We are a tool rental firm with branches at welding shops and building sites.
Customers ask for a small bench positioner, with a table that turns and tilts, for welding pipe and flanges under a steady torch.

1. Load: 30 kg with the table level; 20 kg with it upright and the centre of gravity 100 mm from the table's face.
2. Table: 315 mm across, turning endlessly both ways at 1 to 12 rpm, with 27 N m continuously available for off-centre work.
3. Stopped, off-centre work should stay still up to the same 27 N m.
4. Tilt: any angle from level to upright, set by one person with at most 60 N at the hand. It must stay put when let go.
5. Flanges up to 500 mm across must clear bench and machine at every tilt. With the table upright, long pipe up to 50 mm across must pass through its centre.
6. It must take our chucks (three M10 bolts, circles of 150 to 200 mm) and our torch stand (four M8 screws, 122 x 28 mm), which must tilt with the work.
7. Welding current of 250 A at 60 % duty must return from the turning work without passing through bearings.
8. The welder's hands are busy: starting and stopping must be hands-free. Repeated seams must end by themselves. The machine must also switch the welding set through a dry contact.
9. Supply: 110 V single phase, 50 or 60 Hz, NEMA 5-15 outlet. Drive rated 80 W; input at most 110 W.
10. Bench space at most 650 mm wide and 600 mm deep, cords excepted. Level table at most 450 mm above the bench. Mass at most 35 kg, for a two-person lift.
11. It will meet spatter, grinding dust, rough transport and careless users. Our branches must be able to change worn parts with hand tools.
12. 1,000 units a year. This is a low-priced product, and cost matters a great deal.

The designer's answer:

**What the load asks**

1. **Two load cases set the sizes.** Upright, 20 kg sits about 200 mm from a tilt axis that lies 99 mm behind the table's face: 20 x 9.81 x 0.2 = 39 N m. I add 7 N m for the machine's own tilting parts, so the tilt gear must hold 46 N m. The rotation must give 27 N m at 12 rpm, which is 34 W at the table.

**Holding a table that tips forward**

2. **The cradle hangs between two side frames.** With one pillar, 30 kg at 165 mm would put 49 N m of bending into a single trunnion and its column. Two supports share the weight, so I use folded 4 mm plates on 40 x 3 mm tube feet. Even 58 kg on one foot's tip, 184 mm from its plate, gives 569 x 184 / 4,660 = 22 MPa, against a yield of 235 MPa; the plates' sideways bending has to be worked out. Two 16 mm tie rods join them.

3. **The tilt axis is 298 mm above the bench.** A 500 mm flange then clears the bench by 48 mm when upright. The level table stands at 298 + 99 = 397 mm. The feet reach 233 mm forward of the axis, beyond the 200 mm of the upright load, so that load cannot tip the machine.

4. **The cradle is a 140 x 54 x 5 mm hot-rolled channel.** It gives a flat web for spindle and gearmotor, and flanges for the torch stand's M8 threads. A welded box would need more cutting and welding. S355 trunnions are welded into its end plates. The right one is loaded hardest, since it takes the worm's push and about half the weight. Together these stay below 1 kN, and 1 kN at 40 mm on the 20 mm spigot gives 51 MPa, against a yield of 345 MPa.

**Turning the work with the centre left open**

5. **The motor stands beside the spindle.** A gearmotor in line with the table is simpler, but it closes the centre to pipe. A hollow worm reducer keeps the centre open, but with a 50 mm bore it is large for 27 N m. I use a parallel-shaft gearmotor and a spur pair of module 2, with 22 and 72 teeth at 94 mm centres. The bore is 65 mm.

6. **The drive has margin at its rating.**
   - Ratio: 36 x 72/22 = 118, so 12 rpm needs 1,414 of the motor's 1,800 rpm.
   - Gearhead torque: 27 / (3.27 x 0.95) = 8.7 N m, against 16 allowed.
   - Side load: 8.7 N m / 22 mm / cos 20° = 420 N, against 550 allowed at 20 mm from the shaft's end. The gear's rim hangs round the housing flange to bring the mesh to that point.
   - At the 1 A limit the table gets 38 N m. The side load is then about 600 N, above the rating, so the limit must come down to 0.9 A, for 34 N m and about 520 N. The firmware, with its trip after one second, isn't written yet.

7. **Two sealed 75 x 95 x 10 mm bearings, 34 mm apart, carry the spindle.** The upright load acts 160 mm from the upper one, which sees 196 x 194/34 = 1.1 kN. At 27 N m the gear mesh adds up to 0.5 kN; the static rating is about 13 kN. The inner rings are pressed on, with a sleeve between them. The outer rings slide in the housing against its shoulders.

8. **The gears are covered.** The guard's lid lies 16 mm under the table. That leaves room for chuck bolts with their nuts and keeps spatter from the slots off the teeth.

**A tilt that should stay where it is left**

9. **A handwheel turns a worm against a toothed sector.** With a clamp and a 300 mm lever, the user would have to hold 46 / 0.3 = 153 N on release. A second motor adds cost and wiring. The one-start worm has module 2.5 and a 30 mm pitch diameter, and the sector is part of a 54-tooth wheel. The lead angle is 4.8°, so it locks while friction stays above about 0.08.

10. **The effort fits the limit on paper.** The tooth force is 46 / 0.0675 = 681 N. With friction of 0.1, thread, collar and journals need about 3 N m, or 44 N at the handle.

11. **Sector and worm are hardened C45.** The sector's plain helical flanks touch the worm over a very small area, whose contact stress has to be worked out before release. Both run in EP grease. A spring pin in the sector meets screw heads at level and upright.

**Current, control and cords**

12. **A sprung copper-graphite brush bears on the table's underside.** A clamp on the work would wind up its cable. At 250 A and 60 % duty, 250 x √0.6 / 8.8 cm² = 22 A/cm². The bought set is rated 300 A at 60 %. A phenolic plate insulates it from the cradle.

13. **A pedal runs the table directly; a timer ends repeated seams.** A panel button for the timed run would take a hand off the work, so the pedal feeds the timer and its contact too: pressing starts the seam, and time or letting go ends it. One relay closes the welder's dry contact. Another disconnects the motor at rest and shorts it as a brake. The power switch is one of three like levers and hard to find in haste, so a red latching emergency stop between them opens both mains lines. Both relays then drop out, which halts the table and opens the welder's contact. How soon, with the drive's capacitors still charged, is to be tested.

14. **The box hangs on the left frame.** A hood shields the panel. Louvres would let grinding dust onto live parts, so the box has none: sealant closes its folded seams, and foam strip the 2.4 mm between the cover's top and the walls. Its heat is to be tested. The motor's lead hangs in a free loop that pays out as the cradle tilts. The table carries no wires, so it can turn endlessly. The three sockets have 3, 2 and 4 poles, so no plug fits the wrong one.

**Making 1,000 a year**

No piece needs a mould or casting die of its own.

- **Laser and brake:** S235 side plates; DC01 cradle cover, box body and box cover; aluminium drive tray; stainless drive lid. Flanges are straight, and the side plates have a relief where a bend ends.
- **Flat, by laser:** pads, caps, end plates, tabs, spacers and guard lid; the ABS legend plate is also engraved. The guard's band is rolled and welded.
- **Sawn:** feet and cradle channel. The channel's two large holes are milled after welding, so weld distortion does not reach them.
- **Turned:** table, spindle, both kinds of housing, trunnions, sleeve, rods and standoffs. The trunnion journals are finished between centres after welding, so they share one axis.
- **Hobbed:** C45 spur gear, 42CrMo4 pinion, and the sector, which is cut from a whole wheel. The worm is turned and its journals ground.
- **Milled:** worm blocks and brush insulator. The brush spring is coiled from 1.6 mm stainless wire.
- **Board line:** the FR4 drive board.
- **Bought:** gearmotor, bearings, bushes, handwheel, brush set, pedal, switches, timer, relays, connectors and fasteners; also the rating plate, sealant and foam strip, which the model leaves out.

**Assembly and service**

1. Weld and finish frames and cradle; press in the bushes.
2. Stack key, gear, spacer, bearing, sleeve, housing, second bearing, spacer and circlip on the upturned spindle.
3. Lower this cartridge into the cradle and screw it from below. Add gearmotor, pinion, guard, cover, sector and brush.
4. Join tie rods and wired box to the left frame. Slide in the cradle, then add the right frame and caps.
5. Lift the worm into mesh, fit its dowels and screws, then the handwheel.
6. Screw on the table, which presses the brush down. Plug in and test.

Four screws release the table. The brush is changed together with its holder and braids; two screws hold them to the cradle. The motor's own brushes unscrew below the cradle cover.

**Check against the brief**

| Need | Verdict |
|---|---|
| 1 Load | Met by calculation for centred work. With the same overhang, 30 kg reaches the tilt limit a little above 40°, and off-centre work adds to the moment between level and upright, so the rating plate limits both. Between level and upright it allows 30 kg centred up to 40°, 20 kg centred beyond, or 15 kg with 27 N m off centre: √((15 x 9.81 x 0.2 + 7)² + 27²) = 45 N m |
| 2 Turning | 315 mm, 27 N m and 12 rpm met by calculation; steady running at 1 rpm to be tested |
| 3 Stay still when stopped | Missed: friction holds an estimated 14 N m, and heavier off-centre work creeps. It needs a counterweight; I left out a holding brake for cost. The motor must get a spring-applied brake of 0.5 N m, twice the 27 / 118 = 0.23 N m at its shaft; its room, current and extra cores in the lead have to be worked out. The model that follows lacks this brake, and also the tilt clamp and the cover over worm and sector that are named at the end; all three hold up its release |
| 4 Tilt | 0 to 90° met; 44 N and self-locking to be tested; staying put missed by half a degree of play, as told at the end |
| 5 Work size | Met: a 500 mm flange clears the bench by 48 mm upright, and the handwheel's handle by about 24 mm level; 65 mm bore |
| 6 Chucks, stand | Met: slots take circles of 131 to 229 mm; the stand's threads are in the cradle |
| 7 Weld return | Met only with the return cable on the brush terminal, because table and spindle touch. A clamp on the frame would send the current through the bearings, so the rating plate must forbid it |
| 8 Control | Met by the wiring: the pedal starts and stops by foot in both modes, the timer ends a timed seam, and a relay switches the welding set. To be tested once the drive's firmware is written |
| 9 Supply | 110 V, 80 W and the NEMA 5-15 plug met, and 50 or 60 Hz too, since the drive rectifies it; input to be tested (0.76 A x 74 V = 56 W before brake, winding and control losses) |
| 10 Size, mass | Met: 555 x 524 mm, table at 397 mm, 28 kg design mass; weigh the first unit |
| 11 Hard use | Missed in part: worm and sector lie open to spatter and dust. Hand tools are enough for worn parts: brushes, relays and fuse change with them. Spindle bearings and bushes need a press, so branches get them as dearer spare units, pressed into cartridge, housings and worm blocks, which unscrew. Spatter, dust and transport to be tested |
| 12 Volume, cost | Processes suit 1,000 a year; not costed, so the unit cost, with brake, clamp and cover, has to be worked out before release |

Two other weak spots stay open. Worm float and backlash allow (0.3 + 0.3) / 67.5 rad, or half a degree of tilt, so off-centre work can rock the table as it turns, by 2 mm at the rim of a 500 mm flange. A clamp between cradle and side plate must stop that; it isn't in the model yet. The worm and sector run uncovered and need wiping and grease. That can hurt someone and must go, by a sheet cover over both. Its shape has to be worked out: with the table level, the sector stands 22 mm forward of the side plate, and in tilting the table's underside passes only 17 mm outside the circle that the sector's rim sweeps, so a fixed cover must fit between the two.

design.py (build123d, millimetres) builds the pieces and their assembly, and ends with product, the parts list, where each made piece names the folder of its shop programs. Its other words: bodies: what moves as one, the first standing still; joins: how the copies of a body hold; joints: a tree, each at 0 in the pose drawn; stops: copies that meet at the end of a range; couples: gears, screws, belts and cables; followers: pushed along until they touch; springs: their two ends; cables: drawn only; order: each copy with the way it comes from, and how far; show: about six seconds of the product at work; beside: lies by the product; carries: the load of its use; yearly: how many are made in a year; spec: the ratings, loads, sizes and flows of such a product; drives: what moves each axis; tools: tool points with their payload. Part 1 of 3:

FILE: design.py
"""Tilting rotary welding positioner: 30 kg, table 315 mm, 80 W DC drive, hand-tilted by a worm."""

import math

from build123d import *


# ---- Pose ----
TILT = 9  # degrees forward from level
TILT_RANGE = 90
TABLE_TURN = -1
PAYLOAD = 30  # kg, with the table level
TILT_NM = 46  # table upright: 20 kg at 200 from the tilt axis, and the cradle's own weight

# ---- Screw threads: pitch, tap drill, clearance hole ----
THREAD = {3: (0.5, 2.5, 3.4), 4: (0.7, 3.3, 4.5), 5: (0.8, 4.2, 5.5), 6: (1, 5, 6.6), 8: (1.25, 6.8, 9)}
CLEAR = {d: sizes[2] for d, sizes in THREAD.items()}
CBORE_D, CBORE_DEPTH = 11, 6.5  # for M6 socket heads
WASHER = {5: (5.3, 10, 1), 6: (6.4, 12, 1.6), 8: (8.4, 16, 1.6)}  # ISO 7089: bore, outside, thickness
TOOTHED_WASHER = (4.3, 8, 0.5)
PANEL_WASHER, TOGGLE_WASHER, SOCKET_WASHER = (12.2, 18, 0.5), (12.2, 17, 0.5), (16.2, 22, 0.5)  # plain, under the nuts; toothed, to earth bushes and shells
PENNY_WASHER = (6.4, 40, WASHER[6][2])  # spreads a knock on the box's far end over its wall
LOCK_NUT = {4: (7, 3.2, 5), 6: (10, 5.2, 7), 8: (13, 6.8, 9.2)}  # ISO 10511: across flats, hexagon's height, whole height
LEAD_IN = 0.5

# ---- Frame ----
AXIS_Z = 298  # tilt axis above the bench
TUBE, TUBE_WALL, TUBE_R = 40, 3, 5
FOOT_X, FOOT_FRONT, FOOT_L = 186, -233, 430
FOOT_Y = FOOT_FRONT + FOOT_L / 2
ANCHOR_D, ANCHOR_IN = 10, 15
PAD_L, PAD_T = 40, 5
FOOT_TOP = PAD_T + TUBE
PLATE_X, PLATE_T, PLATE_BEND_R = 176, 4, 4  # inner face
PLATE_OUT = PLATE_X + PLATE_T
PLATE_R = 46  # about the tilt axis
PLATE_TOP = AXIS_Z + PLATE_R
FLANGE_W, FLANGE_CORNER, FLANGE_TOP, RELIEF_D = 21, 8, 273, 4
FRONT_BEND_Y = -41  # where the flanges leave the flat of the plate
REAR_BEND = ((131, FOOT_TOP), (87, PLATE_TOP))
ROD_D, ROD_YS, ROD_Z = 16, (-26, 102), 79
ROD_TAP = (8, 18, 23)  # thread, its depth, drilled depth

# ---- Trunnion bearings ----
HUB_D, HUB_L, HOUSING_D, HOUSING_T, HOUSING_SQUARE = 44, 12, 76, 8, 44
TRUNNION_BUSH = (25, 32, 20)  # sintered bronze: bore, outside, length
HUB_X = PLATE_X - HUB_L
END_PLAY = 0.2
CAP_D, CAP_T = 64, 3
CAP_X = PLATE_OUT + HOUSING_T + END_PLAY
TRUNNION_D, JOURNAL_D, SPIGOT_D = 30, 24.94, 20
TRUNNION_TAP, TRUNNION_CENTRE = (8, 16, 21), 10  # the welded cradle is turned between these centres
SPIGOT_PROUD = 5  # inside the end plate, for the fillet weld
HUB_HOLE, HUB_SEAT = HUB_D + 0.4, HUB_D + 0.04  # cut in the left plate; bored in the right one, which carries the worm

# ---- Cradle: origin on the tilt axis, z along the spindle ----
CRADLE_LEFT, CRADLE_RIGHT, CRADLE_W, CRADLE_TOP, CRADLE_BOTTOM, CRADLE_WALL = -156, 134, 140, 38, -16, 5
WEB_UNDER = CRADLE_TOP - CRADLE_WALL
LEFT_END_T, RIGHT_END_T, WELD_GAP = 5, 8, 0.1
END_GAP, END_CLIP = 1, 10  # the end plates clear the channel's width tolerance and root radii
FACING = 0.5  # turned off the right end plate after welding, as the sector's seat
CHANNEL_RIGHT, RIGHT_STUB_X = CRADLE_RIGHT - FACING, CRADLE_RIGHT + FACING
SPINDLE_X = 11
STAND_HOLES = [(SPINDLE_X + dx, z) for dx in (-61, 61) for z in (-4, 24)]  # M8, for a torch stand
COVER_LEFT, COVER_RIGHT, COVER_T, COVER_BEND_R, COVER_W = -145, 124, 1.2, 1.2, 139
POST_L, POST_AF, POST_STUD = 70, 8, 8
POSTS = [(SPINDLE_X + x, y) for x in (-50, 50) for y in (-52, 52)]
COVER_TOP, COVER_BOTTOM = CRADLE_BOTTOM - 0.3, WEB_UNDER - POST_L - COVER_T

# ---- Gearmotor: 80 mm frame, with the reinforced gearhead of that frame (4GV pattern) ----
MOTOR_X, MOTOR_D, MOTOR_PCD = -96, 80, 94
GEARHEAD_L, GEARHEAD_OFFSET, GEARHEAD_RATIO, GEARHEAD_EFFICIENCY, PILOT_D, PILOT_H = 46, 13, 36, 0.86, 34, 7
GEARHEAD_NM, GEARHEAD_OVERHUNG = 16, 550  # allowed torque, and side load in N at 20 from the shaft's end
MOTOR_FLANGE_T, MOTOR_SHELL_L, MOTOR_CAP_L = 8, 86.5, 28.5
MOTOR_NM_PER_A, MOTOR_IDLE_A, MOTOR_LIMIT_A = 0.5, 0.2, 1  # its full load is 1.05 A
MOTOR_BOLT = MOTOR_PCD / 2 / math.sqrt(2)
MOTOR_BOLTS = [(MOTOR_X + i * MOTOR_BOLT, j * MOTOR_BOLT) for i, j in ((-1, 1), (-1, -1), (1, -1), (1, 1))]
MOTOR_FLANGE_Z = WEB_UNDER - GEARHEAD_L - MOTOR_FLANGE_T
MOTOR_CAP_Z = MOTOR_FLANGE_Z - MOTOR_SHELL_L
BRUSH_CAP_D, BRUSH_CAP_DOWN, LEAD_ANGLE, LEAD_OUT = 18, 15.5, 60, 16
GLAND_NOTCH = 20
OUTPUT_D, OUTPUT_L = 15, 35
PINION_X = MOTOR_X + GEARHEAD_OFFSET

# ---- Spindle and spur pair ----
MODULE, GEAR_TEETH, PINION_TEETH, BACKLASH = 2, 72, 22, 0.1
SPUR_RATIO, SPUR_EFFICIENCY = GEAR_TEETH / PINION_TEETH, 0.95
TABLE_NM, TABLE_RPM = 27, 12
BEARING_D, BEARING_OD, BEARING_B, BEARING_SPAN = 75, 95, 10, 34  # 6815-2RS
SEAT_D, SPINDLE_D, RELIEF_ON_SPINDLE = BEARING_OD + 0.02, BEARING_D + 0.01, BEARING_D - 0.3  # H7: the outer rings slide; k6: the inner ones are pressed
BOSS_D, BOSS_FLANGE_D, BOSS_FLANGE_T, BOSS_PCD, BOSS_SHOULDER_D = 102, 126, 6, 114, 91
BOSS_TOP = CRADLE_TOP + BOSS_FLANGE_T
BOSS_L = BEARING_SPAN + BEARING_B
BOSS_BOTTOM = BOSS_TOP - BOSS_L
BOSS_BOLTS = [(BOSS_PCD / 2 * math.cos(math.radians(a)), BOSS_PCD / 2 * math.sin(math.radians(a))) for a in (45, 135, 225, 315)]
SPACER = (BEARING_D + 0.3, 82, 2)  # keeps the gear and the circlip's lugs off the outer rings: bore, outside, thickness
SLEEVE = (SPACER[0], 80, BEARING_SPAN - BEARING_B)  # between the inner rings
# The gear's rim hangs down round the housing's flange, so that the mesh lies 20 from the end of the gearhead's shaft.
GEAR_B, GEAR_RECESS_D, GEAR_RECESS_H, GEAR_HUB_D, GEAR_HUB_H = 12, BOSS_FLANGE_D + 2, 4, 88, 6
GEAR_BORE = BEARING_D + 0.08
GEAR_Z = BOSS_TOP + SPACER[2] - GEAR_RECESS_H
GEAR_SHOULDER = GEAR_Z + GEAR_B + GEAR_HUB_H
PINION_Z, PINION_B, PINION_HUB_D, PINION_HUB_H = GEAR_Z - 1, GEAR_B + 2, 31, 12
PINION_BORE, SET_SCREW_Z = OUTPUT_D + 0.02, PINION_B + PINION_HUB_H / 2
GEAR_KEY, WHEEL_KEY, PINION_KEY = (5, 12, 3), (5, 16, 3), (5, 25, 3)  # DIN 6885: width, length, depth in the shaft
KEY_TOP_PLAY = 0.3
GEAR_KEY_Z, PINION_KEY_Z = GEAR_SHOULDER - 7.5, 53.5
SPINDLE_NECK_D, SPINDLE_FLANGE_D, SPINDLE_FLANGE_T, SPINDLE_END = 80, 108, 10, BOSS_BOTTOM - 10
CLIP_GROOVE_D, CLIP_GROOVE_W, CLIP_T = 72, 2.65, 2.5  # DIN 471, 75 x 2.5
CLIP_Z = BOSS_BOTTOM - SPACER[2] - 0.1

# ---- Table ----
TABLE_D, TABLE_T, TABLE_FACE, BORE_D = 315, 11, 99, 65
TABLE_UNDER = TABLE_FACE - TABLE_T
RECESS_D, RECESS_DEPTH = SPINDLE_FLANGE_D + 0.1, 1.5
SPINDLE_TOP = TABLE_UNDER + RECESS_DEPTH
HUB_PCD, HUB_ANGLE = 95, 30
HUB_BOLTS = [(HUB_PCD / 2 * math.cos(math.radians(HUB_ANGLE + a)), HUB_PCD / 2 * math.sin(math.radians(HUB_ANGLE + a))) for a in range(0, 360, 90)]
SLOT_W, SLOT_FROM, SLOT_TO, SLOT_ANGLES = 11, 60, 120, (90, 210, 330)  # for M10 chuck bolts
RING_DS, RING_DEPTH = (100, 180, 260), 0.5

# ---- Gear guard: origin on the spindle's axis ----
GUARD_R, GUARD_NOSE_R, GUARD_NOSE_X, GUARD_T, TAB_T = 79, 17, -117, 1.2, 2
BOLT_ROOM = 16  # under the table, for an M10 chuck bolt with washer and nut
GUARD_Z, GUARD_LID_Z = CRADLE_TOP + TAB_T, TABLE_UNDER - BOLT_ROOM - GUARD_T
GUARD_H, GUARD_LID_HOLE = GUARD_LID_Z - GUARD_Z, SPINDLE_FLANGE_D + 2  # the lid passes over the spindle's flange, and lies under all of the slots
GUARD_SLOPE = math.degrees(math.asin((GUARD_R - GUARD_NOSE_R) / -GUARD_NOSE_X))
LEFT_TAB = (-10, 30, -19, 10)  # about its hole: x from, x to, y from, y to
RIGHT_TAB, RIGHT_TAB_X = (-15, 9, -10, 10), SPINDLE_X + 90

# ---- Tilt gear: the worm runs along its z, from the point under the tilt axis ----
WORM_MODULE, SECTOR_TEETH, WORM_PD, WORM_BACKLASH = 2.5, 54, 30, 0.15
WORM_X, WORM_RISE = 150, 20
WORM_LEAD = math.pi * WORM_MODULE
WORM_HELIX = math.degrees(math.atan(WORM_MODULE / WORM_PD))
SECTOR_PITCH_R = WORM_MODULE * SECTOR_TEETH / 2
WORM_DROP = SECTOR_PITCH_R + WORM_PD / 2
WORM_OD, WORM_ROOT_D = WORM_PD + 2 * WORM_MODULE, WORM_PD - 2.5 * WORM_MODULE
WORM_HALF, WORM_NECK_D, COLLAR_D, COLLAR_FROM = 20, 23, 28, 32
WORM_SHAFT_D, WORM_SHAFT_END, WHEEL_SEAT_D, WHEEL_SEAT_L = 19.95, 140, 16, 23.5
WHEEL_JOURNAL_D, WHEEL_TAP = WHEEL_SEAT_D - 0.02, (6, 13, 17)
WORM_BUSH = (20, 26, 20, 32, 3)  # flanged sintered iron: bore, outside, length, flange, its thickness
BLOCK_NEAR, BLOCK_T, BLOCK_H, BLOCK_NOSE, BLOCK_CHAMFER, BLOCK_BOLTS = 39, 17, 40, 18, 11, 24
BLOCK_BACK = PLATE_X - WORM_X
BLOCK_TAP = (6, 12, 15.5)
DOWEL_D, DOWEL_L = 6, 12  # one in each block, to set the worm's mesh and float
DOWEL_HOLE, DOWEL_HOLE_DEPTH, DOWEL_SLIP = DOWEL_D - 0.02, DOWEL_L - PLATE_T + 1, DOWEL_D + 0.03  # tight in the block, a slip fit in the plate
WORM_FLOAT = 0.3  # end play of the collars between the bushes' flanges
COLLAR_TO = BLOCK_NEAR - WORM_BUSH[4] - WORM_FLOAT / 2
SECTOR_B, SECTOR_BOSS_D, SECTOR_THROAT, THROAT_W = 26, 124, 1.1, 17
SECTOR_BOSS_H = WORM_X - SECTOR_B / 2 - CRADLE_RIGHT
SECTOR_T = SECTOR_BOSS_H + SECTOR_B
SECTOR_RIM_R = SECTOR_PITCH_R + 0.8 * WORM_MODULE + SECTOR_THROAT  # 0.8 modules of addendum in the throat: contact ratio 1.7
SECTOR_BOLTS = [(y, -8) for y in (-50, -28, 28)]
SECTOR_REAR, SECTOR_SLANT = 36, 62  # where the flat ends, and how its rear end falls away
STOP_R, PIN_D, PIN_L, PIN_SUNK, PIN_ANGLE, STOP_HEAD_D = 54, 10, 30, 18, -100, 13
PIN_HOLE_DEPTH, SECTOR_BORE = PIN_SUNK + 2, TRUNNION_D + 0.1
STOP_APART = 2 * math.degrees(math.asin((PIN_D + STOP_HEAD_D) / 4 / STOP_R))
WHEEL_D, WHEEL_RIM, WHEEL_HUB, WHEEL_DISH, HANDLE = 150, (11, 14), (30, 24), 24, (16, 58)
WHEEL_WASHER = (6.4, 22, 3)
HANDLE_ANGLE = 200  # from the keyway

# ---- Weld return brush, on the cradle's rear face ----
BRUSH_X, BRUSH_W, BRUSH_T, BRUSH_L = -91, 40, 25, 60
BRUSH_BEVEL, BRUSH_BEVEL_L = 11, 25  # two corners, so that its 8.8 cm2 run between the chuck bolts and the table's rim
BRUSH_GIVE, BRAID_UP, BRAID_D = 6, 4, 4.5  # how far it can be pushed down; its four sleeved braids of 8 mm2
INSULATOR_W, INSULATOR_T, INSULATOR_ZS = 60, 6, (6, 72)
INSULATOR_BOLTS, HOLDER_BOLT_ZS = [(-22, 16), (22, 16)], (49, 64)
HOLDER_W, HOLDER_BACK, HOLDER_WALL, HOLDER_BOX_Z, HOLDER_LEDGE_Z, HOLDER_TAIL_Z = 25, 8, 3, 44, -6, -38
LUG_Z, LUG_BOSS = -26, 12
HOLDER_Y = CRADLE_W / 2 + INSULATOR_T
BRUSH_Y = HOLDER_Y + HOLDER_BACK + 0.1 + BRUSH_T / 2
SPRING_OD, SPRING_WIRE, SPRING_COILS, SPRING_FREE = 18, 1.6, 7, 54  # 37 N
SPRING_L = TABLE_UNDER - BRUSH_L - HOLDER_LEDGE_Z

# ---- Control box, in the frame's coordinates ----
STANDOFF_D, STANDOFF_L, STANDOFFS = 14, 40, [(-16, 246), (-16, 117), (102, 117)]
STANDOFF_TAP = (6, 12, 16)
BOX_W, BOX_FRONT, BOX_REAR, BOX_BOTTOM, BOX_TOP, SHEET, SHEET_R = 102, -48, 252, 65, 265, 1.2, 1.2
BOX_RIGHT = -PLATE_OUT - STANDOFF_L - WASHER[6][2]
BOX_LEFT = BOX_RIGHT - BOX_W
BOX_LIP, BOX_TOP_LIP, HOOD, HOOD_T, HOOD_R = 15, 18, 20, 1, 1
TOP_SCREWS = [(BOX_RIGHT - 10, y) for y in (-18, 222)]
SIDE_SCREWS = [(y, z) for y in (BOX_FRONT + 9, BOX_REAR - 9) for z in (82, 250)]
PILOT_HOLE, COVER_HOLE = 2.7, 4  # for tapping screws 3.5
PANEL_X, PANEL_PITCH, ROW_1, ROW_2, KNOB_Z, TIMER_Z = -272.5, 25.5, 231, 185, 146, 106
PANEL_HOLES = [(PANEL_X + i * PANEL_PITCH, z) for z in (ROW_1, ROW_2) for i in (-1, 1)]
HALT_Z = (ROW_1 + ROW_2) / 2  # the emergency stop, in the middle of these four
SWITCH_HOLE, POT_HOLE, TIMER_CUTOUT = 12.2, 8.3, 45.4  # DIN 48 x 48 instrument
LEGEND_W, LEGEND_H, LEGEND_T = 99, 197, 1
PANEL_T = SHEET + LEGEND_T
TICKS, TICK_FROM, TICK_TO, TICK_W, TICK_DEPTH = range(-30, 211, 24), 15, 21, 0.6, 0.3
TOGGLE_THROW, TOGGLE_SET, HALT_TRAVEL, POT_TRAVEL = 14, (-1, -1, 1), 4, 300
REAR_X = BOX_RIGHT - BOX_W / 2
FUSE_Z, MOTOR_SOCKET_Z, PEDAL_SOCKET_Z, LINK_SOCKET_Z, MAINS_Z, SOCKET_HOLE = 222, 186, 153, 120, 86, 16.2
EARTH, COVER_EARTH = (226, 92), (205, 86)  # y, z on the right wall and on the cover
RELAYS = [(170, 122), (170, 86)]  # y, z on the right wall
RELAY_SOCKET_L, RELAY_SOCKET_W, RELAY_HOLES, RELAY_SEAT = 72, 23, 59, 3  # PYF08A
DRIVE_AT = (126, 199)

# ---- Drive module: origin on the box's right wall, z into the box, y up ----
BOARD_L, BOARD_W, BOARD_T, BOARD_STANDOFF = 130, 86, 1.6, 8
MAINS_VOLTS = 110
BOARD_HOLES = [(i * (BOARD_L / 2 - 5), j * (BOARD_W / 2 - 5)) for i in (-1, 1) for j in (-1, 1)] + [(-19.5, BOARD_W / 2 - 5)]  # the fifth between the terminals
TRAY_L, TRAY_W, TRAY_H, TRAY_T, TRAY_EAR = BOARD_L + 10, BOARD_W + 8, 44, 1.5, 12
TRAY_HOLES = [(0, s * (TRAY_W / 2 + TRAY_EAR / 2)) for s in (-1, 1)]
LID_T, LID_SKIRT, LID_TO = 0.8, 16, 14
LID_SCREW_YS, LID_SCREW_Z = (-32, 4), TRAY_H - 8
TERMINAL_Y, TERMINAL_PITCH, TERMINAL_ENTRY = BOARD_W / 2 - 7, 5.08, 4
TERMINALS = {"motor": (-34, ("A", "B")), "mains": (-10, ("L", "N")), "speed": (7, ("+5V", "WIPER", "GND")), "control": (29, ("REVERSE", "RUN", "COIL", "0V", "+24V"))}  # x of the first pole, poles

# ---- Foot switch ----
PEDAL_AT, PEDAL_W, PEDAL_L, PEDAL_H, PEDAL_PIVOT = (-263, -165), 66, 114, 25, (29, 16)
RIBS, RIB_PITCH, TREAD_W, PEDAL_TRAVEL = 17, 4, 56, 5

UP = (Align.CENTER, Align.CENTER, Align.MIN)
DOWN = (Align.CENTER, Align.CENTER, Align.MAX)
CUT = Mode.SUBTRACT


def polar(r, degrees):
    return r * math.cos(math.radians(degrees)), r * math.sin(math.radians(degrees))


def half_section(points):
    """The section of a round piece, from its corners (radius, z)."""
    with BuildSketch(Plane.XZ) as section:
        Polygon(*points, align=None)
    return section.sketch


def tapped(d, depth, drilled):
    """A blind tapped hole that runs from the origin along -z."""
    core = THREAD[d][1] / 2
    with BuildPart() as hole:
        revolve(half_section([(0, 0), (d / 2, 0), (d / 2, -depth), (core, -depth), (core, -drilled), (0, -drilled - core * math.tan(math.radians(20)))]), Axis.Z)
    return hole.part


def folded(corners, thickness, radius):
    """The section of a folded strip, from the corners of its outside, which run counterclockwise."""
    with BuildSketch() as section:
        with BuildLine():
            FilletPolyline(*corners, radius=radius + thickness)
            offset(amount=thickness, side=Side.LEFT)
        make_face()
    return section.sketch


def gear_outline(module, teeth, backlash, tip):
    """Involute teeth of 20 degrees, the first one on +x."""
    pitch = module * teeth / 2
    base, root = pitch * math.cos(math.radians(20)), pitch - 1.25 * module
    involute = lambda r: math.tan(a := math.acos(min(base / r, 1))) - a
    half = lambda r: math.degrees((math.pi * module - 2 * backlash) / 4 / pitch + involute(pitch) - involute(r))
    radii = [(start := max(base, root)), (start + tip) / 2, tip]
    with BuildLine() as tooth:
        for side in (-1, 1):
            ThreePointArc(*[polar(r, side * half(r)) for r in radii])
            if start > root:
                Line(polar(root, side * half(start)), polar(start, side * half(start)))
        RadiusArc(polar(tip, -half(tip)), polar(tip, half(tip)), -tip)
        RadiusArc(polar(root, half(start)), polar(root, 360 / teeth - half(start)), -root)
    with BuildSketch() as outline:
        make_face([edge.rotate(Axis.Z, 360 * k / teeth) for k in range(teeth) for edge in tooth.edges()])
    return outline.sketch


def key_seat(key, shaft_d, z):
    """The pocket of a parallel key in the +x side of a shaft along z."""
    width, length, depth = key
    with BuildPart() as seat:
        with BuildSketch(Plane.YZ.offset(shaft_d / 2 - depth)):
            with Locations((0, z)):
                SlotOverall(length, width, rotation=90)
        extrude(amount=width)
    return seat.part


def keyway_to(key, shaft_d):
    return shaft_d / 2 - key[2] + key[0] + KEY_TOP_PLAY


# ======== Frame ========


def make_foot():
    with BuildPart() as foot:
        with BuildSketch(Plane.XZ):
            RectangleRounded(TUBE, TUBE, TUBE_R)
            RectangleRounded(TUBE - 2 * TUBE_WALL, TUBE - 2 * TUBE_WALL, TUBE_R - TUBE_WALL, mode=CUT)
        extrude(amount=FOOT_L / 2, both=True)
        for s in (-1, 1):  # mitres
            split(bisect_by=Plane((0, s * (FOOT_L - TUBE) / 2, 0), z_dir=(0, s, 1)), keep=Keep.BOTTOM)
        with Locations(*[(0, s * (FOOT_L / 2 - ANCHOR_IN), -TUBE / 2) for s in (-1, 1)]):
            Cylinder(ANCHOR_D / 2, TUBE_WALL, align=UP, mode=CUT)
    return foot.part


def make_foot_pad():
    with BuildPart() as pad:
        with BuildSketch():
            with Locations((0, PAD_L / 2 - ANCHOR_IN)):
                RectangleRounded(TUBE, PAD_L, 1)
            Circle(ANCHOR_D / 2, mode=CUT)
        extrude(amount=PAD_T)
    return pad.part


def about_axis(y, z, degrees):
    """The frame's y and z of a point that is turned about the tilt axis."""
    c, s = polar(1, degrees)
    return y * c - z * s, AXIS_Z + y * s + z * c


HOUSING_BOLTS = [(i * HOUSING_SQUARE / 2, j * HOUSING_SQUARE / 2) for i in (-1, 1) for j in (-1, 1)]
BLOCK_HOLES = [about_axis(s * (BLOCK_NEAR + BLOCK_T / 2), -WORM_DROP + j * BLOCK_BOLTS / 2, WORM_RISE) for s in (-1, 1) for j in (-1, 1)]
BLOCK_DOWELS = [about_axis(s * (BLOCK_NEAR + BLOCK_T / 2), -WORM_DROP, WORM_RISE) for s in (-1, 1)]
STOPS = [about_axis(STOP_R, 0, PIN_ANGLE + a) for a in (-STOP_APART, TILT_RANGE + STOP_APART)]
LEFT_HOLES = [(at, CLEAR[6]) for at in STANDOFFS] + [((0, AXIS_Z), HUB_HOLE)]
RIGHT_HOLES = [(at, CLEAR[6]) for at in BLOCK_HOLES] + [(at, CLEAR[8]) for at in STOPS]
REAR_LEAN = math.degrees(math.atan2(REAR_BEND[0][0] - REAR_BEND[1][0], PLATE_TOP - FOOT_TOP))


def plate_web(holes):
    """The flat of a side plate between its bends, in the frame's y and z."""
    with BuildSketch() as web:
        Polygon((FRONT_BEND_Y, FOOT_TOP), *REAR_BEND, (0, PLATE_TOP), (FRONT_BEND_Y, AXIS_Z), align=None)
        with Locations((0, AXIS_Z)):
            Circle(PLATE_R)
        with Locations((FRONT_BEND_Y - RELIEF_D / 2, FLANGE_TOP + RELIEF_D / 2)):
            SlotOverall(3 * RELIEF_D, RELIEF_D, mode=CUT)
        for at, d in [((y, AXIS_Z + z), CLEAR[6]) for y, z in HOUSING_BOLTS] + [((y, ROD_Z), CLEAR[8]) for y in ROD_YS] + holes:
            with Locations(at):
                Circle(d / 2, mode=CUT)
    return web.sketch


def side_plate(holes):
    """A side plate with its inner face on x = 0 and its flanges toward +x."""
    outer = PLATE_BEND_R + PLATE_T
    front = Plane((0, FRONT_BEND_Y, FOOT_TOP), x_dir=(0, -1, 0), z_dir=(0, 0, 1))
    rear = Plane((0, *REAR_BEND[1]), x_dir=(0, *polar(1, REAR_LEAN)), z_dir=(0, *polar(1, REAR_LEAN - 90)))
    with BuildSketch() as angle:
        with Locations((0, outer)):
            Circle(outer)
            Circle(PLATE_BEND_R, mode=CUT)
        Rectangle(outer, outer, align=Align.MIN, mode=Mode.INTERSECT)
        with Locations((PLATE_BEND_R, outer)):
            Rectangle(PLATE_T, FLANGE_W - outer, align=Align.MIN)
    with BuildPart() as plate:
        extrude(Plane.YZ * plate_web(holes), PLATE_T, dir=(1, 0, 0))
        for plane, length in ((front, FLANGE_TOP - FOOT_TOP), (rear, math.dist(*REAR_BEND))):
            extrude(plane * angle.sketch, length, dir=plane.z_dir)
        corners = [e for e in plate.edges().group_by(Axis.X)[-1] if e.length < 2 * PLATE_T and e.center().Z > 2 * FOOT_TOP]
        fillet(corners, FLANGE_CORNER)
    return plate.part


def make_right_side_plate():
    return side_plate(RIGHT_HOLES + [((0, AXIS_Z), HUB_SEAT)] + [(at, DOWEL_SLIP) for at in BLOCK_DOWELS])


def make_left_side_plate():
    with BuildPart() as plate:
        add(side_plate(LEFT_HOLES))
        mirror(about=Plane.YZ, mode=Mode.REPLACE)
    return plate.part


def spacer_bar(d, length, tap):
    """A round bar from z = 0 up, tapped at both ends."""
    with BuildPart() as bar:
        Cylinder(d / 2, length, align=UP)
        chamfer(bar.edges().filter_by(GeomType.CIRCLE), LEAD_IN)
        with Locations(Pos(0, 0, length), Rot(180, 0, 0)):
            add(tapped(*tap), mode=CUT)
    return bar.part


def make_tie_rod():
    return spacer_bar(ROD_D, 2 * PLATE_X, ROD_TAP)


def make_box_standoff():
    return spacer_bar(STANDOFF_D, STANDOFF_L, STANDOFF_TAP)


def make_trunnion_housing():
    """z = 0 is the hub's end, the flange is on top."""
    seat = HUB_L + PLATE_T
    with BuildPart() as housing:
        Cylinder(HUB_D / 2, seat, align=UP)
        with Locations((0, 0, seat)):
            Cylinder(HOUSING_D / 2, HOUSING_T, align=UP)
        Hole(TRUNNION_BUSH[1] / 2)  # H7 for the bush
        rims = housing.edges().filter_by(GeomType.CIRCLE).group_by(Axis.Z)
        chamfer(rims[0] + rims[-1], 2 * LEAD_IN)
        with Locations(*[(x, y, seat) for x, y in HOUSING_BOLTS]):
            Cylinder(6 / 2, HOUSING_T, align=UP, mode=CUT)  # M6
    return housing.part


def make_trunnion_cap():
    with BuildPart() as cap:
        Cylinder(CAP_D / 2, CAP_T, align=UP)
        Hole(CLEAR[8] / 2)
    return cap.part


# ======== Cradle ========

WEB_BOLTS = [(SPINDLE_X + x, y) for x, y in BOSS_BOLTS]
WEB_TAPS = POSTS + [(RIGHT_TAB_X, 0)]  # M5
INSULATOR_TAPS = [(BRUSH_X + x, z) for x, z in INSULATOR_BOLTS]  # M5
BOSS_HOLE_D, PILOT_HOLE_D = BOSS_D + 0.1, PILOT_D + 0.1


def make_cradle_channel():
    # a hot-rolled channel, square outside; drawn without its root radii of 8
    with BuildPart() as channel:
        with BuildSketch(Plane.YZ.offset(CRADLE_LEFT)):
            with Locations((0, CRADLE_BOTTOM)):
                Rectangle(CRADLE_W, CRADLE_TOP - CRADLE_BOTTOM, align=(Align.CENTER, Align.MIN))
                Rectangle(CRADLE_W - 2 * CRADLE_WALL, WEB_UNDER - CRADLE_BOTTOM, align=(Align.CENTER, Align.MIN), mode=CUT)
        extrude(amount=CHANNEL_RIGHT - CRADLE_LEFT)
        with BuildSketch(Plane.XY.offset(WEB_UNDER)):
            for places, d in (([(SPINDLE_X, 0)], BOSS_HOLE_D), ([(PINION_X, 0)], PILOT_HOLE_D), (MOTOR_BOLTS, CLEAR[6]), (WEB_BOLTS, CLEAR[5]), (WEB_TAPS, 5)):
                with Locations(*places):
                    Circle(d / 2)
        extrude(amount=CRADLE_WALL, mode=CUT)
        with BuildSketch(Plane.XZ):
            with Locations(*STAND_HOLES):
                Circle(8 / 2)
        extrude(amount=CRADLE_W / 2, both=True, mode=CUT)
        with BuildSketch(Plane.XZ):
            with Locations(*INSULATOR_TAPS):
                Circle(5 / 2)
        extrude(amount=-CRADLE_W / 2, mode=CUT)
    return channel.part


def end_plate_outline():
    with BuildSketch() as outline:
        with Locations((0, CRADLE_BOTTOM)):
            Rectangle(CRADLE_W - 2 * (CRADLE_WALL + END_GAP), WEB_UNDER - CRADLE_BOTTOM, align=(Align.CENTER, Align.MIN))
        chamfer(outline.vertices().group_by(Axis.Y)[-1], END_CLIP)
        Circle(SPIGOT_D / 2 + WELD_GAP, mode=CUT)
    return outline.sketch


def make_left_end_plate():
    with BuildPart() as plate:
        extrude(end_plate_outline(), LEFT_END_T)
    return plate.part


def make_right_end_plate():
    with BuildPart() as plate:
        extrude(end_plate_outline(), RIGHT_END_T - FACING)
        Cylinder(TRUNNION_D / 2, RIGHT_END_T, align=UP)  # left standing under the trunnion's shoulder
        Hole(SPIGOT_D / 2 + WELD_GAP)
        with Locations(*SECTOR_BOLTS):
            Hole(6 / 2)  # M6
    return plate.part


def trunnion_profile(cradle_end, plate):
    """Spigot, collar and journal; z = 0 is the shoulder that lies on the end plate."""
    collar, end, c = HUB_X - END_PLAY - abs(cradle_end), CAP_X - abs(cradle_end), LEAD_IN
    spigot, middle, journal = SPIGOT_D / 2, TRUNNION_D / 2, JOURNAL_D / 2
    start = -plate - SPIGOT_PROUD
    return [(spigot - c, start), (spigot, start + c), (spigot, 0), (middle, 0), (middle, collar), (journal, collar), (journal, end - c), (journal - c, end)]


def trunnion(cradle_end, plate):
    profile = trunnion_profile(cradle_end, plate)
    with BuildPart() as stub:
        revolve(half_section([(0, profile[0][1]), *profile, (0, profile[-1][1])]), Axis.Z)
        with Locations((0, 0, profile[-1][1])):
            add(tapped(*TRUNNION_TAP), mode=CUT)
            Cone(0, TRUNNION_CENTRE / 2, TRUNNION_CENTRE / 2 / math.tan(math.radians(30)), align=DOWN, mode=CUT)
    return stub.part


def make_left_trunnion():
    return trunnion(CRADLE_LEFT, LEFT_END_T)


def make_right_trunnion():
    return trunnion(RIGHT_STUB_X, RIGHT_END_T)


def cover_openings():
    with BuildSketch() as openings:
        with Locations((MOTOR_X - MOTOR_D / 2, 0)):  # open to the left, for the motor's lead
            SlotCenterToCenter(MOTOR_D, MOTOR_D + 4)
        with Locations(Pos(MOTOR_X, 0) * Rot(0, 0, LEAD_ANGLE) * Pos(MOTOR_D / 2, 0)):  # the cover drops off past the gland
            RectangleRounded(2 * LEAD_OUT + 4, GLAND_NOTCH, 3)
        with Locations((SPINDLE_X, 0)):
            Circle(BORE_D / 2 + 1)
        with Locations(*POSTS):
            Circle(CLEAR[5] / 2)
    return openings.sketch


def make_cradle_cover():
    w = COVER_W / 2
    with BuildPart() as cover:
        section = folded([(-w, COVER_TOP), (-w, COVER_BOTTOM), (w, COVER_BOTTOM), (w, COVER_TOP)], COVER_T, COVER_BEND_R)
        extrude(Plane.YZ.offset(COVER_LEFT) * section, COVER_RIGHT - COVER_LEFT, dir=(1, 0, 0))
        extrude(Plane.XY.offset(COVER_BOTTOM) * cover_openings(), COVER_T, mode=CUT)
    return cover.part


# ======== Spindle and table: on the spindle's axis, at the cradle's heights ========


def make_spindle_housing():
    with BuildPart() as boss:
        with Locations((0, 0, BOSS_TOP)):
            Cylinder(BOSS_D / 2, BOSS_L, align=DOWN)
            Cylinder(BOSS_FLANGE_D / 2, BOSS_FLANGE_T, align=DOWN)
            Cylinder(BOSS_SHOULDER_D / 2, BOSS_L, align=DOWN, mode=CUT)
        with Locations((0, 0, BOSS_TOP), (0, 0, BOSS_BOTTOM + BEARING_B)):
            Cylinder(SEAT_D / 2, BEARING_B, align=DOWN, mode=CUT)  # for 6815 bearings
        rims = boss.edges().filter_by(GeomType.CIRCLE).group_by(Axis.Z)
        chamfer(rims[0] + rims[-1], LEAD_IN)
        with Locations(*[(x, y, BOSS_TOP) for x, y in BOSS_BOLTS]):
            Cylinder(5 / 2, BOSS_FLANGE_T, align=DOWN, mode=CUT)  # M5, for screws from under the web
    return boss.part


def make_spindle():
    with BuildPart() as spindle:
        with Locations((0, 0, SPINDLE_TOP)):
            Cylinder(SPINDLE_FLANGE_D / 2, SPINDLE_FLANGE_T, align=DOWN)
            Cylinder(SPINDLE_NECK_D / 2, SPINDLE_TOP - GEAR_SHOULDER, align=DOWN)
            Cylinder(SPINDLE_D / 2, SPINDLE_TOP - SPINDLE_END, align=DOWN)  # for 6815 bearings
            Hole(BORE_D / 2)
        rims = spindle.edges().filter_by(GeomType.CIRCLE).group_by(Axis.Z)
        chamfer(rims[0] + rims[-1], LEAD_IN)
        for top, root, wide in ((CLIP_Z, CLIP_GROOVE_D, CLIP_GROOVE_W), (BOSS_TOP - BEARING_B, RELIEF_ON_SPINDLE, SLEEVE[2])):
            with BuildSketch(Plane.XY.offset(top)):
                Circle(BEARING_D / 2 + 1)
                Circle(root / 2, mode=CUT)
            extrude(amount=-wide, mode=CUT)
        add(key_seat(GEAR_KEY, BEARING_D, GEAR_KEY_Z), mode=CUT)
        with Locations(*[(x, y, SPINDLE_TOP) for x, y in HUB_BOLTS]):
            Cylinder(6 / 2, SPINDLE_FLANGE_T, align=DOWN, mode=CUT)  # M6
    return spindle.part


def make_spindle_spacer():
    bore, outside, thick = SPACER
    with BuildPart() as spacer:
        Cylinder(outside / 2, thick, align=UP)
        Hole(bore / 2)
    return spacer.part


def make_bearing_sleeve():
    bore, outside, length = SLEEVE
    with BuildPart() as sleeve:
        Cylinder(outside / 2, length, align=UP)
        Hole(bore / 2)
        chamfer([e for e in sleeve.edges().filter_by(GeomType.CIRCLE) if e.radius < outside / 2 - 1], LEAD_IN)
    return sleeve.part


def make_spur_gear():
    """z = 0 is the rim's underside; the floor of the recess stands on the upper spacer."""
    with BuildPart() as gear:
        extrude(gear_outline(MODULE, GEAR_TEETH, BACKLASH, MODULE * (GEAR_TEETH / 2 + 1)), GEAR_B, dir=(0, 0, 1))
        Cylinder(GEAR_HUB_D / 2, GEAR_B + GEAR_HUB_H, align=UP)
        Cylinder(GEAR_RECESS_D / 2, GEAR_RECESS_H, align=UP, mode=CUT)
        Hole(GEAR_BORE / 2)
        chamfer([e for e in gear.edges().filter_by(GeomType.CIRCLE) if e.is_closed and e.radius < GEAR_HUB_D / 2 - 1], LEAD_IN)
        Box(keyway_to(GEAR_KEY, BEARING_D), GEAR_KEY[0], GEAR_B + GEAR_HUB_H, align=(Align.MIN, Align.CENTER, Align.MIN), mode=CUT)
    return gear.part


def make_pinion():
    """The teeth lie next to the gearhead, the hub above them."""
    with BuildPart() as pinion:
        extrude(gear_outline(MODULE, PINION_TEETH, BACKLASH, MODULE * (PINION_TEETH / 2 + 1)), PINION_B, dir=(0, 0, 1))
        Cylinder(PINION_HUB_D / 2, PINION_B + PINION_HUB_H, align=UP)
        Hole(PINION_BORE / 2)
        chamfer([e for e in pinion.edges().filter_by(GeomType.CIRCLE) if e.is_closed and e.radius < PINION_HUB_D / 2 - 1], LEAD_IN)
        Box(keyway_to(PINION_KEY, OUTPUT_D), PINION_KEY[0], PINION_B + PINION_HUB_H, align=(Align.MIN, Align.CENTER, Align.MIN), mode=CUT)
        with Locations(Location((0, 0, SET_SCREW_Z), (0, -90, 0))):
            Cylinder(5 / 2, PINION_HUB_D, align=UP, mode=CUT)  # M5 set screw, opposite the key
    return pinion.part


def table_slots(less=0):
    with BuildSketch() as slots:
        with PolarLocations((SLOT_FROM + SLOT_TO) / 2, len(SLOT_ANGLES), SLOT_ANGLES[0]):
            SlotOverall(SLOT_TO - SLOT_FROM - less, SLOT_W - less)
    return slots.sketch


def make_table():
    """z = 0 is the underside."""
    with BuildPart() as table:
        Cylinder(TABLE_D / 2, TABLE_T, align=UP)
        Cylinder(RECESS_D / 2, RECESS_DEPTH, align=UP, mode=CUT)
        Hole(BORE_D / 2)
        rims = table.edges().filter_by(GeomType.CIRCLE).group_by(Axis.Z)
        chamfer(rims[0] + rims[-1], LEAD_IN)
        for d in RING_DS:
            revolve(half_section([(d / 2 - RING_DEPTH, TABLE_T), (d / 2, TABLE_T - RING_DEPTH), (d / 2 + RING_DEPTH, TABLE_T)]), Axis.Z, mode=CUT)
        extrude(table_slots(), TABLE_T, mode=CUT)
        with Locations(*[(x, y, TABLE_T) for x, y in HUB_BOLTS]):
            CounterBoreHole(CLEAR[6] / 2, CBORE_D / 2, CBORE_DEPTH)
    return table.part


def guard_outline(less=0):
    big, (x, y) = polar(GUARD_R - less, 90 + GUARD_SLOPE), polar(GUARD_NOSE_R - less, 90 + GUARD_SLOPE)
    with BuildSketch() as outline:
        with BuildLine():
            ThreePointArc((big[0], -big[1]), (GUARD_R - less, 0), big)
            Line(big, (GUARD_NOSE_X + x, y))
            ThreePointArc((GUARD_NOSE_X + x, y), (GUARD_NOSE_X - GUARD_NOSE_R + less, 0), (GUARD_NOSE_X + x, -y))
            Line((GUARD_NOSE_X + x, -y), (big[0], -big[1]))
        make_face()
    return outline.sketch


def make_gear_guard():
    with BuildPart() as guard:
        extrude(guard_outline(), GUARD_H, dir=(0, 0, 1))
        extrude(guard_outline(GUARD_T), GUARD_H, dir=(0, 0, 1), mode=CUT)
    return guard.part


def make_guard_lid():
    """It keeps fingers and spatter off the teeth."""
    with BuildPart() as lid:
        extrude(guard_outline(), GUARD_T, dir=(0, 0, 1))
        Hole(GUARD_LID_HOLE / 2)
    return lid.part


def guard_tab(x0, x1, y0, y1, screw):
    with BuildPart() as tab:
        with BuildSketch():
            with Locations(((x0 + x1) / 2, (y0 + y1) / 2)):
                RectangleRounded(x1 - x0, y1 - y0, 1)
            Circle(CLEAR[screw] / 2, mode=CUT)
        extrude(amount=TAB_T)
    return tab.part


def make_left_guard_tab():
    with BuildPart() as tab:
        add(guard_tab(*LEFT_TAB, 6))
        with Locations((PINION_X - MOTOR_BOLTS[0][0], -MOTOR_BOLTS[0][1])):  # its inner corner passes the pinion
            Cylinder(MODULE * (PINION_TEETH / 2 + 2), TAB_T, align=UP, mode=CUT)
    return tab.part


def make_right_guard_tab():
    return guard_tab(*RIGHT_TAB, 5)


# ======== Tilt gear ========


def make_worm_sector():
    """Cut from a whole wheel; z = 0 lies on the cradle's end."""
    # the flanks are plain helical ones, and for that they and the worm are hardened, and run in EP grease
    rim, middle = SECTOR_RIM_R, SECTOR_T - SECTOR_B / 2
    twist = math.degrees(SECTOR_B * math.tan(math.radians(WORM_HELIX)) / SECTOR_PITCH_R)
    teeth = gear_outline(WORM_MODULE, SECTOR_TEETH, WORM_BACKLASH, rim + 0.2).face()
    with BuildPart() as sector:
        with BuildSketch(Plane.XZ):
            with BuildLine():
                Polyline((rim, middle + THROAT_W / 2), (rim, SECTOR_T), (0, SECTOR_T), (0, SECTOR_BOSS_H), (rim, SECTOR_BOSS_H), (rim, middle - THROAT_W / 2))
                ThreePointArc((rim, middle - THROAT_W / 2), (rim - SECTOR_THROAT, middle), (rim, middle + THROAT_W / 2))
            make_face()
        revolve(axis=Axis.Z, revolution_arc=-180)
        add(Solid.make_loft([(Location((0, 0, z), (0, 0, a)) * teeth).outer_wire() for z, a in ((SECTOR_BOSS_H, -twist / 2), (SECTOR_T, twist / 2))], ruled=True), mode=Mode.INTERSECT)
        revolve(half_section([(0, 0), (SECTOR_BOSS_D / 2, 0), (SECTOR_BOSS_D / 2, SECTOR_BOSS_H), (0, SECTOR_BOSS_H)]), Axis.Z, -180)
        split(bisect_by=Plane((SECTOR_REAR, 0, 0), z_dir=(*polar(1, 90 - SECTOR_SLANT), 0)), keep=Keep.BOTTOM)
        Hole(SECTOR_BORE / 2)
        Cone(SECTOR_BORE / 2 + 2 * LEAD_IN, SECTOR_BORE / 2, 2 * LEAD_IN, align=UP, mode=CUT)  # clears the corner of its seat
        with Locations(*[(x, y, SECTOR_T) for x, y in SECTOR_BOLTS]):
            CounterBoreHole(CLEAR[6] / 2, CBORE_D / 2, CBORE_DEPTH)
        with Locations((*polar(STOP_R, PIN_ANGLE), SECTOR_T)):
            Cylinder(PIN_D / 2, PIN_HOLE_DEPTH, align=DOWN, mode=CUT)  # H12, for an ISO 8752 spring pin
    return sector.part


WORM_FRONT, WORM_REAR = -BLOCK_NEAR - BLOCK_T, WORM_SHAFT_END + WHEEL_SEAT_L
WHEEL_KEY_Z = WORM_SHAFT_END + WHEEL_SEAT_L / 2
CENTRE_D = 5
WORM_GAP = WORM_LEAD / 2 + WORM_BACKLASH - 2.5 * WORM_MODULE * math.tan(math.radians(20))  # width of the groove at its root


def make_worm_shaft():
    """One right-hand start; the groove passes +x at z = 0."""
    root, over = WORM_ROOT_D / 2, WORM_OD / 2 + 0.3
    wide = WORM_GAP / 2 + (over - root) * math.tan(math.radians(20))
    groove = Solid.sweep(half_section([(root, -WORM_GAP / 2), (over, -wide), (over, wide), (root, WORM_GAP / 2)]).face(), Wire(Edge.make_helix(WORM_LEAD, WORM_LEAD, WORM_PD / 2)), is_frenet=True)
    with BuildPart() as worm:
        Cylinder(WORM_OD / 2, 2 * WORM_HALF, rotation=(0, 0, 45))
        for turn in range(-3, 3):
            add(Pos(0, 0, turn * WORM_LEAD) * groove, mode=CUT)
        for d, z0, z1 in ((WORM_NECK_D, -COLLAR_FROM, COLLAR_FROM), (COLLAR_D, -COLLAR_TO, -COLLAR_FROM), (COLLAR_D, COLLAR_FROM, COLLAR_TO), (WORM_SHAFT_D, WORM_FRONT, WORM_SHAFT_END), (WHEEL_JOURNAL_D, WORM_SHAFT_END, WORM_REAR)):
            with Locations((0, 0, z0)):
                Cylinder(d / 2, z1 - z0, align=UP)
        rims = worm.edges().filter_by(GeomType.CIRCLE).group_by(Axis.Z)
        chamfer(rims[0] + rims[-1] + rims[-2].sort_by(SortBy.RADIUS)[-1:], LEAD_IN)
        with Locations((0, 0, WORM_FRONT)):
            Cone(CENTRE_D / 2, 0, CENTRE_D / 2 / math.tan(math.radians(30)), align=UP, mode=CUT)
        with Locations((0, 0, WORM_REAR)):
            add(tapped(*WHEEL_TAP), mode=CUT)
        add(key_seat(WHEEL_KEY, WHEEL_SEAT_D, WHEEL_KEY_Z), mode=CUT)
    return worm.part


BLOCK_OUTLINE = [(BLOCK_BACK, -BLOCK_H / 2), (BLOCK_BACK, BLOCK_H / 2), (BLOCK_CHAMFER - BLOCK_NOSE, BLOCK_H / 2), (-BLOCK_NOSE, BLOCK_H / 2 - BLOCK_CHAMFER), (-BLOCK_NOSE, BLOCK_CHAMFER - BLOCK_H / 2), (BLOCK_CHAMFER - BLOCK_NOSE, -BLOCK_H / 2)]


def make_worm_block():
    with BuildPart() as block:
        with BuildSketch():
            Polygon(*BLOCK_OUTLINE, align=None)
            Circle(WORM_BUSH[1] / 2, mode=CUT)  # H7 for the bush
        extrude(amount=BLOCK_T / 2, both=True)
        chamfer(block.edges().filter_by(GeomType.CIRCLE), LEAD_IN)
        with Locations(*[Location((BLOCK_BACK, s * BLOCK_BOLTS / 2, 0), (0, 90, 0)) for s in (-1, 1)]):
            add(tapped(*BLOCK_TAP), mode=CUT)
        with Locations(Location((BLOCK_BACK, 0, 0), (0, 90, 0))):
            Cylinder(DOWEL_HOLE / 2, DOWEL_HOLE_DEPTH, align=DOWN, mode=CUT)
        with Locations(Location((BLOCK_BACK - DOWEL_HOLE_DEPTH, 0, 0), (0, 90, 0))):  # the drill's point
            Cone(0, DOWEL_HOLE / 2, DOWEL_HOLE / 2 * math.tan(math.radians(31)), align=DOWN, mode=CUT)
    return block.part


# ======== Weld return ========


def make_brush_insulator():
    """x across the cradle from the brush, y at the cradle's heights; z = 0 is the holder's side."""
    with BuildPart() as plate:
        with BuildSketch():
            with Locations((0, sum(INSULATOR_ZS) / 2)):
                RectangleRounded(INSULATOR_W, INSULATOR_ZS[1] - INSULATOR_ZS[0], 2)
            with Locations(*INSULATOR_BOLTS, *[(0, z) for z in HOLDER_BOLT_ZS]):
                Circle(CLEAR[5] / 2, mode=CUT)
        extrude(amount=INSULATOR_T)
    return plate.part


def make_brush_spring():
    with BuildPart() as spring:
        Cylinder(SPRING_OD / 2, SPRING_L, align=UP)
        Hole(SPRING_OD / 2 - SPRING_WIRE)
    return spring.part


# ======== Control box ========


def panel_openings():
    """In the frame's x and z."""
    with BuildSketch() as openings:
        with Locations(*PANEL_HOLES):
            Circle(SWITCH_HOLE / 2)
        with Locations((PANEL_X, HALT_Z)):
            Circle(SOCKET_HOLE / 2)
        with Locations((PANEL_X, KNOB_Z)):
            Circle(POT_HOLE / 2)
        with Locations((PANEL_X, TIMER_Z)):
            Rectangle(TIMER_CUTOUT, TIMER_CUTOUT)
    return openings.sketch


REAR_HOLES = [(FUSE_Z, SWITCH_HOLE), (MOTOR_SOCKET_Z, SOCKET_HOLE), (PEDAL_SOCKET_Z, SOCKET_HOLE), (LINK_SOCKET_Z, SOCKET_HOLE), (MAINS_Z, SWITCH_HOLE)]
TRAY_BOLTS = [(DRIVE_AT[0] - x, DRIVE_AT[1] + y) for x, y in TRAY_HOLES]
RELAY_BOLTS = [(y + s * RELAY_HOLES / 2, z) for y, z in RELAYS for s in (-1, 1)]
WALL_HOLES = [(at, CLEAR[6]) for at in STANDOFFS] + [(at, CLEAR[4]) for at in (*TRAY_BOLTS, *RELAY_BOLTS, EARTH)]
BEND, HOOD_BEND = SHEET + SHEET_R, HOOD_T + HOOD_R


def make_box_body():
    """The right wall, with front, rear and floor folded from it, and lips for the cover."""
    walls = [(BOX_LEFT, BOX_FRONT + BOX_LIP), (BOX_LEFT, BOX_FRONT), (BOX_RIGHT, BOX_FRONT), (BOX_RIGHT, BOX_REAR), (BOX_LEFT, BOX_REAR), (BOX_LEFT, BOX_REAR - BOX_LIP)]
    floor = [(BOX_LEFT, BOX_BOTTOM), (BOX_RIGHT, BOX_BOTTOM), (BOX_RIGHT, BOX_TOP), (BOX_RIGHT - BOX_TOP_LIP, BOX_TOP)]
    with BuildPart() as body:
        extrude(Plane.XY.offset(BOX_BOTTOM + BEND) * folded(walls, SHEET, SHEET_R), BOX_TOP - BOX_BOTTOM - 2 * BEND, dir=(0, 0, 1))
        extrude(Plane.XZ.offset(-BOX_FRONT - BEND) * folded(floor, SHEET, SHEET_R), BOX_REAR - BOX_FRONT - 2 * BEND, dir=(0, 1, 0))
        extrude(Plane.XZ.offset(-BOX_FRONT) * panel_openings(), SHEET, dir=(0, 1, 0), mode=CUT)
        faces = ((Plane.XZ.offset(-BOX_REAR), [((REAR_X, z), d) for z, d in REAR_HOLES]), (Plane.YZ.offset(BOX_RIGHT - SHEET), WALL_HOLES),
                 (Plane.YZ.offset(BOX_LEFT), [(at, PILOT_HOLE) for at in SIDE_SCREWS]), (Plane.XY.offset(BOX_TOP - SHEET), [(at, PILOT_HOLE) for at in TOP_SCREWS]))
        for plane, holes in faces:
            with BuildSketch(plane):
                for at, d in holes:
                    with Locations(at):
                        Circle(d / 2)
            extrude(amount=SHEET, mode=CUT)
    return body.part

def make_box_cover():
    """Top and left side in one, standing out in front as a hood."""
    left, top, hood = BOX_LEFT - HOOD_T, BOX_TOP + HOOD_T, BOX_FRONT - HOOD
    with BuildPart() as cover:
        extrude(Plane.XZ.offset(-hood) * folded([(BOX_RIGHT, top), (left, top), (left, BOX_BOTTOM)], HOOD_T, HOOD_R), BOX_REAR - hood, dir=(0, 1, 0))
        with BuildSketch(Plane.YZ.offset(left)):
            Polygon((hood, top - HOOD_BEND), (hood, BOX_BOTTOM), (BOX_FRONT - LEGEND_T, BOX_BOTTOM), align=None)
            with Locations(*SIDE_SCREWS):
                Circle(COVER_HOLE / 2)
            with Locations(COVER_EARTH):
                Circle(CLEAR[4] / 2)
        extrude(amount=HOOD_T, mode=CUT)
        with Locations(*[(x, y, BOX_TOP) for x, y in TOP_SCREWS]):
            Cylinder(COVER_HOLE / 2, HOOD_T, align=UP, mode=CUT)
    return cover.part


def make_legend_plate():
    """Engraving laminate, in the frame's x and z; the speed scale is engraved."""
    with BuildPart() as plate:
        with BuildSketch():
            with Locations((PANEL_X, BOX_BOTTOM + LEGEND_H / 2)):
                RectangleRounded(LEGEND_W, LEGEND_H, 1)
            add(panel_openings(), mode=CUT)
        extrude(amount=LEGEND_T)
        with BuildSketch(Plane.XY.offset(LEGEND_T)):
            with Locations((PANEL_X, KNOB_Z)):
                with Locations(*[Location(polar((TICK_FROM + TICK_TO) / 2, a), a) for a in TICKS]):
                    Rectangle(TICK_TO - TICK_FROM, TICK_W)
        extrude(amount=-TICK_DEPTH, mode=CUT)
    return plate.part


CLINCH_HOLE = 4.2  # for M3 clinch standoffs and nuts


def make_drive_tray():
    x, ears = TRAY_L / 2, TRAY_W + 2 * TRAY_EAR
    with BuildPart() as tray:
        extrude(Plane.XZ.offset(TRAY_W / 2) * folded([(-x, TRAY_H), (-x, 0), (x, 0), (x, TRAY_H)], TRAY_T, TRAY_T), TRAY_W, dir=(0, 1, 0))
        with BuildSketch():
            RectangleRounded(2 * TRAY_EAR, ears, 3)
        extrude(amount=TRAY_T)
        for places, d in ((BOARD_HOLES, CLINCH_HOLE), (TRAY_HOLES, CLEAR[4])):
            with Locations(*places):
                Cylinder(d / 2, TRAY_T, align=UP, mode=CUT)
        with BuildSketch(Plane.YZ):
            with Locations(*[(y, LID_SCREW_Z) for y in LID_SCREW_YS]):
                Circle(CLINCH_HOLE / 2)
        extrude(amount=x, both=True, mode=CUT)
    return tray.part


LID_X, LID_TOP = TRAY_L / 2 + LID_T, TRAY_H + 2 * LID_T


def make_drive_lid():
    """It leaves the terminals open."""
    skirt = LID_TOP - LID_SKIRT
    with BuildPart() as lid:
        extrude(Plane.XZ.offset(TRAY_W / 2) * folded([(LID_X, skirt), (LID_X, LID_TOP), (-LID_X, LID_TOP), (-LID_X, skirt)], LID_T, LID_T), TRAY_W / 2 + LID_TO, dir=(0, 1, 0))
        with BuildSketch(Plane.YZ):
            with Locations(*[(y, LID_SCREW_Z) for y in LID_SCREW_YS]):
                Circle(CLEAR[3] / 2)
        extrude(amount=LID_X, both=True, mode=CUT)
    return lid.part


def make_drive_board():
    with BuildPart() as board:
        Box(BOARD_L, BOARD_W, BOARD_T, align=UP)
        with Locations(*BOARD_HOLES):
            Hole(3.2 / 2)
    return board.part


# ======== Bought: fasteners and bearings ========


def make_socket_screw(d, length):
    head, key = {5: (8.5, 4), 6: (10, 5), 8: (13, 6)}[d]
    with BuildPart() as screw:
        Cylinder(head / 2, d, align=UP)
        Cylinder(d / 2, length, align=DOWN)
        rims = screw.edges().filter_by(GeomType.CIRCLE).group_by(Axis.Z)
        chamfer(rims[0] + rims[-1], 0.1 * d)
        with BuildSketch(Plane.XY.offset(d)):
            RegularPolygon(key / 2, 6, major_radius=False)
        extrude(amount=-0.55 * d, mode=CUT)
    return screw.part


def make_pan_screw(d, length):
    head, high = {3: (5.6, 2.4), 3.5: (6.6, 2.9), 4: (8, 3.1), 5: (9.5, 3.7)}[d]
    with BuildPart() as screw:
        Cylinder(head / 2, high, align=UP)
        fillet(screw.edges().sort_by(Axis.Z)[-1], 0.55 * high)
        Cylinder(d / 2, length, align=DOWN)
        chamfer(screw.edges().sort_by(Axis.Z)[0], 0.12 * d)
        with BuildSketch(Plane.XY.offset(high)):
            Rectangle(0.9 * d, 0.2 * d)
            Rectangle(0.2 * d, 0.9 * d)
        extrude(amount=-0.5 * high, mode=CUT)
    return screw.part


def make_set_screw(d, length):
    with BuildPart() as screw:
        Cylinder(d / 2, length, align=DOWN)
        chamfer(screw.edges().sort_by(Axis.Z)[0], 0.12 * d)
        with BuildSketch():
            RegularPolygon(d / 4, 6, major_radius=False)
        extrude(amount=-0.4 * d, mode=CUT)
    return screw.part


def make_ring(bore, outside, length):
    with BuildPart() as ring:
        Cylinder(outside / 2, length, align=UP)
        Hole(bore / 2)
    return ring.part


def make_nut(d, flats, height):
    with BuildPart() as nut:
        with BuildSketch():
            RegularPolygon(flats / 2, 6, major_radius=False)
            Circle(d / 2, mode=CUT)
        extrude(amount=height)
    return nut.part


def make_lock_nut(d):
    flats, hexagon, height = LOCK_NUT[d]
    with BuildPart() as nut:
        add(make_nut(d, flats, hexagon))
        with Locations((0, 0, hexagon)):
            Cone(0.47 * flats, 0.4 * flats, height - hexagon, align=UP)
        Hole(d / 2)
    return nut.part


def make_clinch_nut():
    with BuildPart() as nut:
        Cylinder(6.3 / 2, 1.5, align=UP)
        Cylinder(CLINCH_HOLE / 2, 0.9, align=DOWN)
        Hole(3 / 2)
    return nut.part


def make_dowel(d, length):
    r, lead = d / 2, d / 5
    with BuildPart() as pin:
        revolve(half_section([(0, 0), (r - lead * math.tan(math.radians(15)), 0), (r, lead), (r, length), (0, length)]), Axis.Z)
        fillet(pin.edges().filter_by(GeomType.CIRCLE).sort_by(Axis.Z)[-1], 0.08 * d)
    return pin.part


def make_stop_pin():
    """As fitted, with its slot in the line of the load."""
    wall, slot, taper = 2, 1.2, 2.2
    with BuildPart() as pin:
        Cylinder(PIN_D / 2, PIN_L, align=UP)
        chamfer(pin.edges().filter_by(GeomType.CIRCLE), taper, wall / 2)
        Hole(PIN_D / 2 - wall)
        Box(PIN_D, slot, PIN_L, align=(Align.MIN, Align.CENTER, Align.MIN), mode=CUT)
    return pin.part


def make_key(key):
    width, length, _ = key
    with BuildPart() as bar:
        with BuildSketch():
            SlotOverall(length, width)
        extrude(amount=width)
        chamfer(bar.faces().sort_by(Axis.Z)[0].edges() + bar.faces().sort_by(Axis.Z)[-1].edges(), 0.2)
    return bar.part


def make_cover_post():
    with BuildPart() as post:
        with BuildSketch():
            RegularPolygon(POST_AF / 2, 6, major_radius=False)
        extrude(amount=-POST_L)
        Cylinder(5 / 2, POST_STUD, align=UP)
        with Locations((0, 0, -POST_L)):
            Cylinder(5 / 2, 12, align=UP, mode=CUT)
    return post.part


def make_trunnion_bush():
    with BuildPart() as bush:
        add(make_ring(*TRUNNION_BUSH))
        chamfer(bush.edges().filter_by(GeomType.CIRCLE), LEAD_IN)
    return bush.part


def make_worm_bush():
    bore, outside, length, flange, thick = WORM_BUSH
    with BuildPart() as bush:
        Cylinder(outside / 2, length - thick, align=DOWN)
        Cylinder(flange / 2, thick, align=UP)
        Hole(bore / 2)
        rims = bush.edges().filter_by(GeomType.CIRCLE).group_by(Axis.Z)
        chamfer(rims[0] + rims[-1], 0.6)
    return bush.part
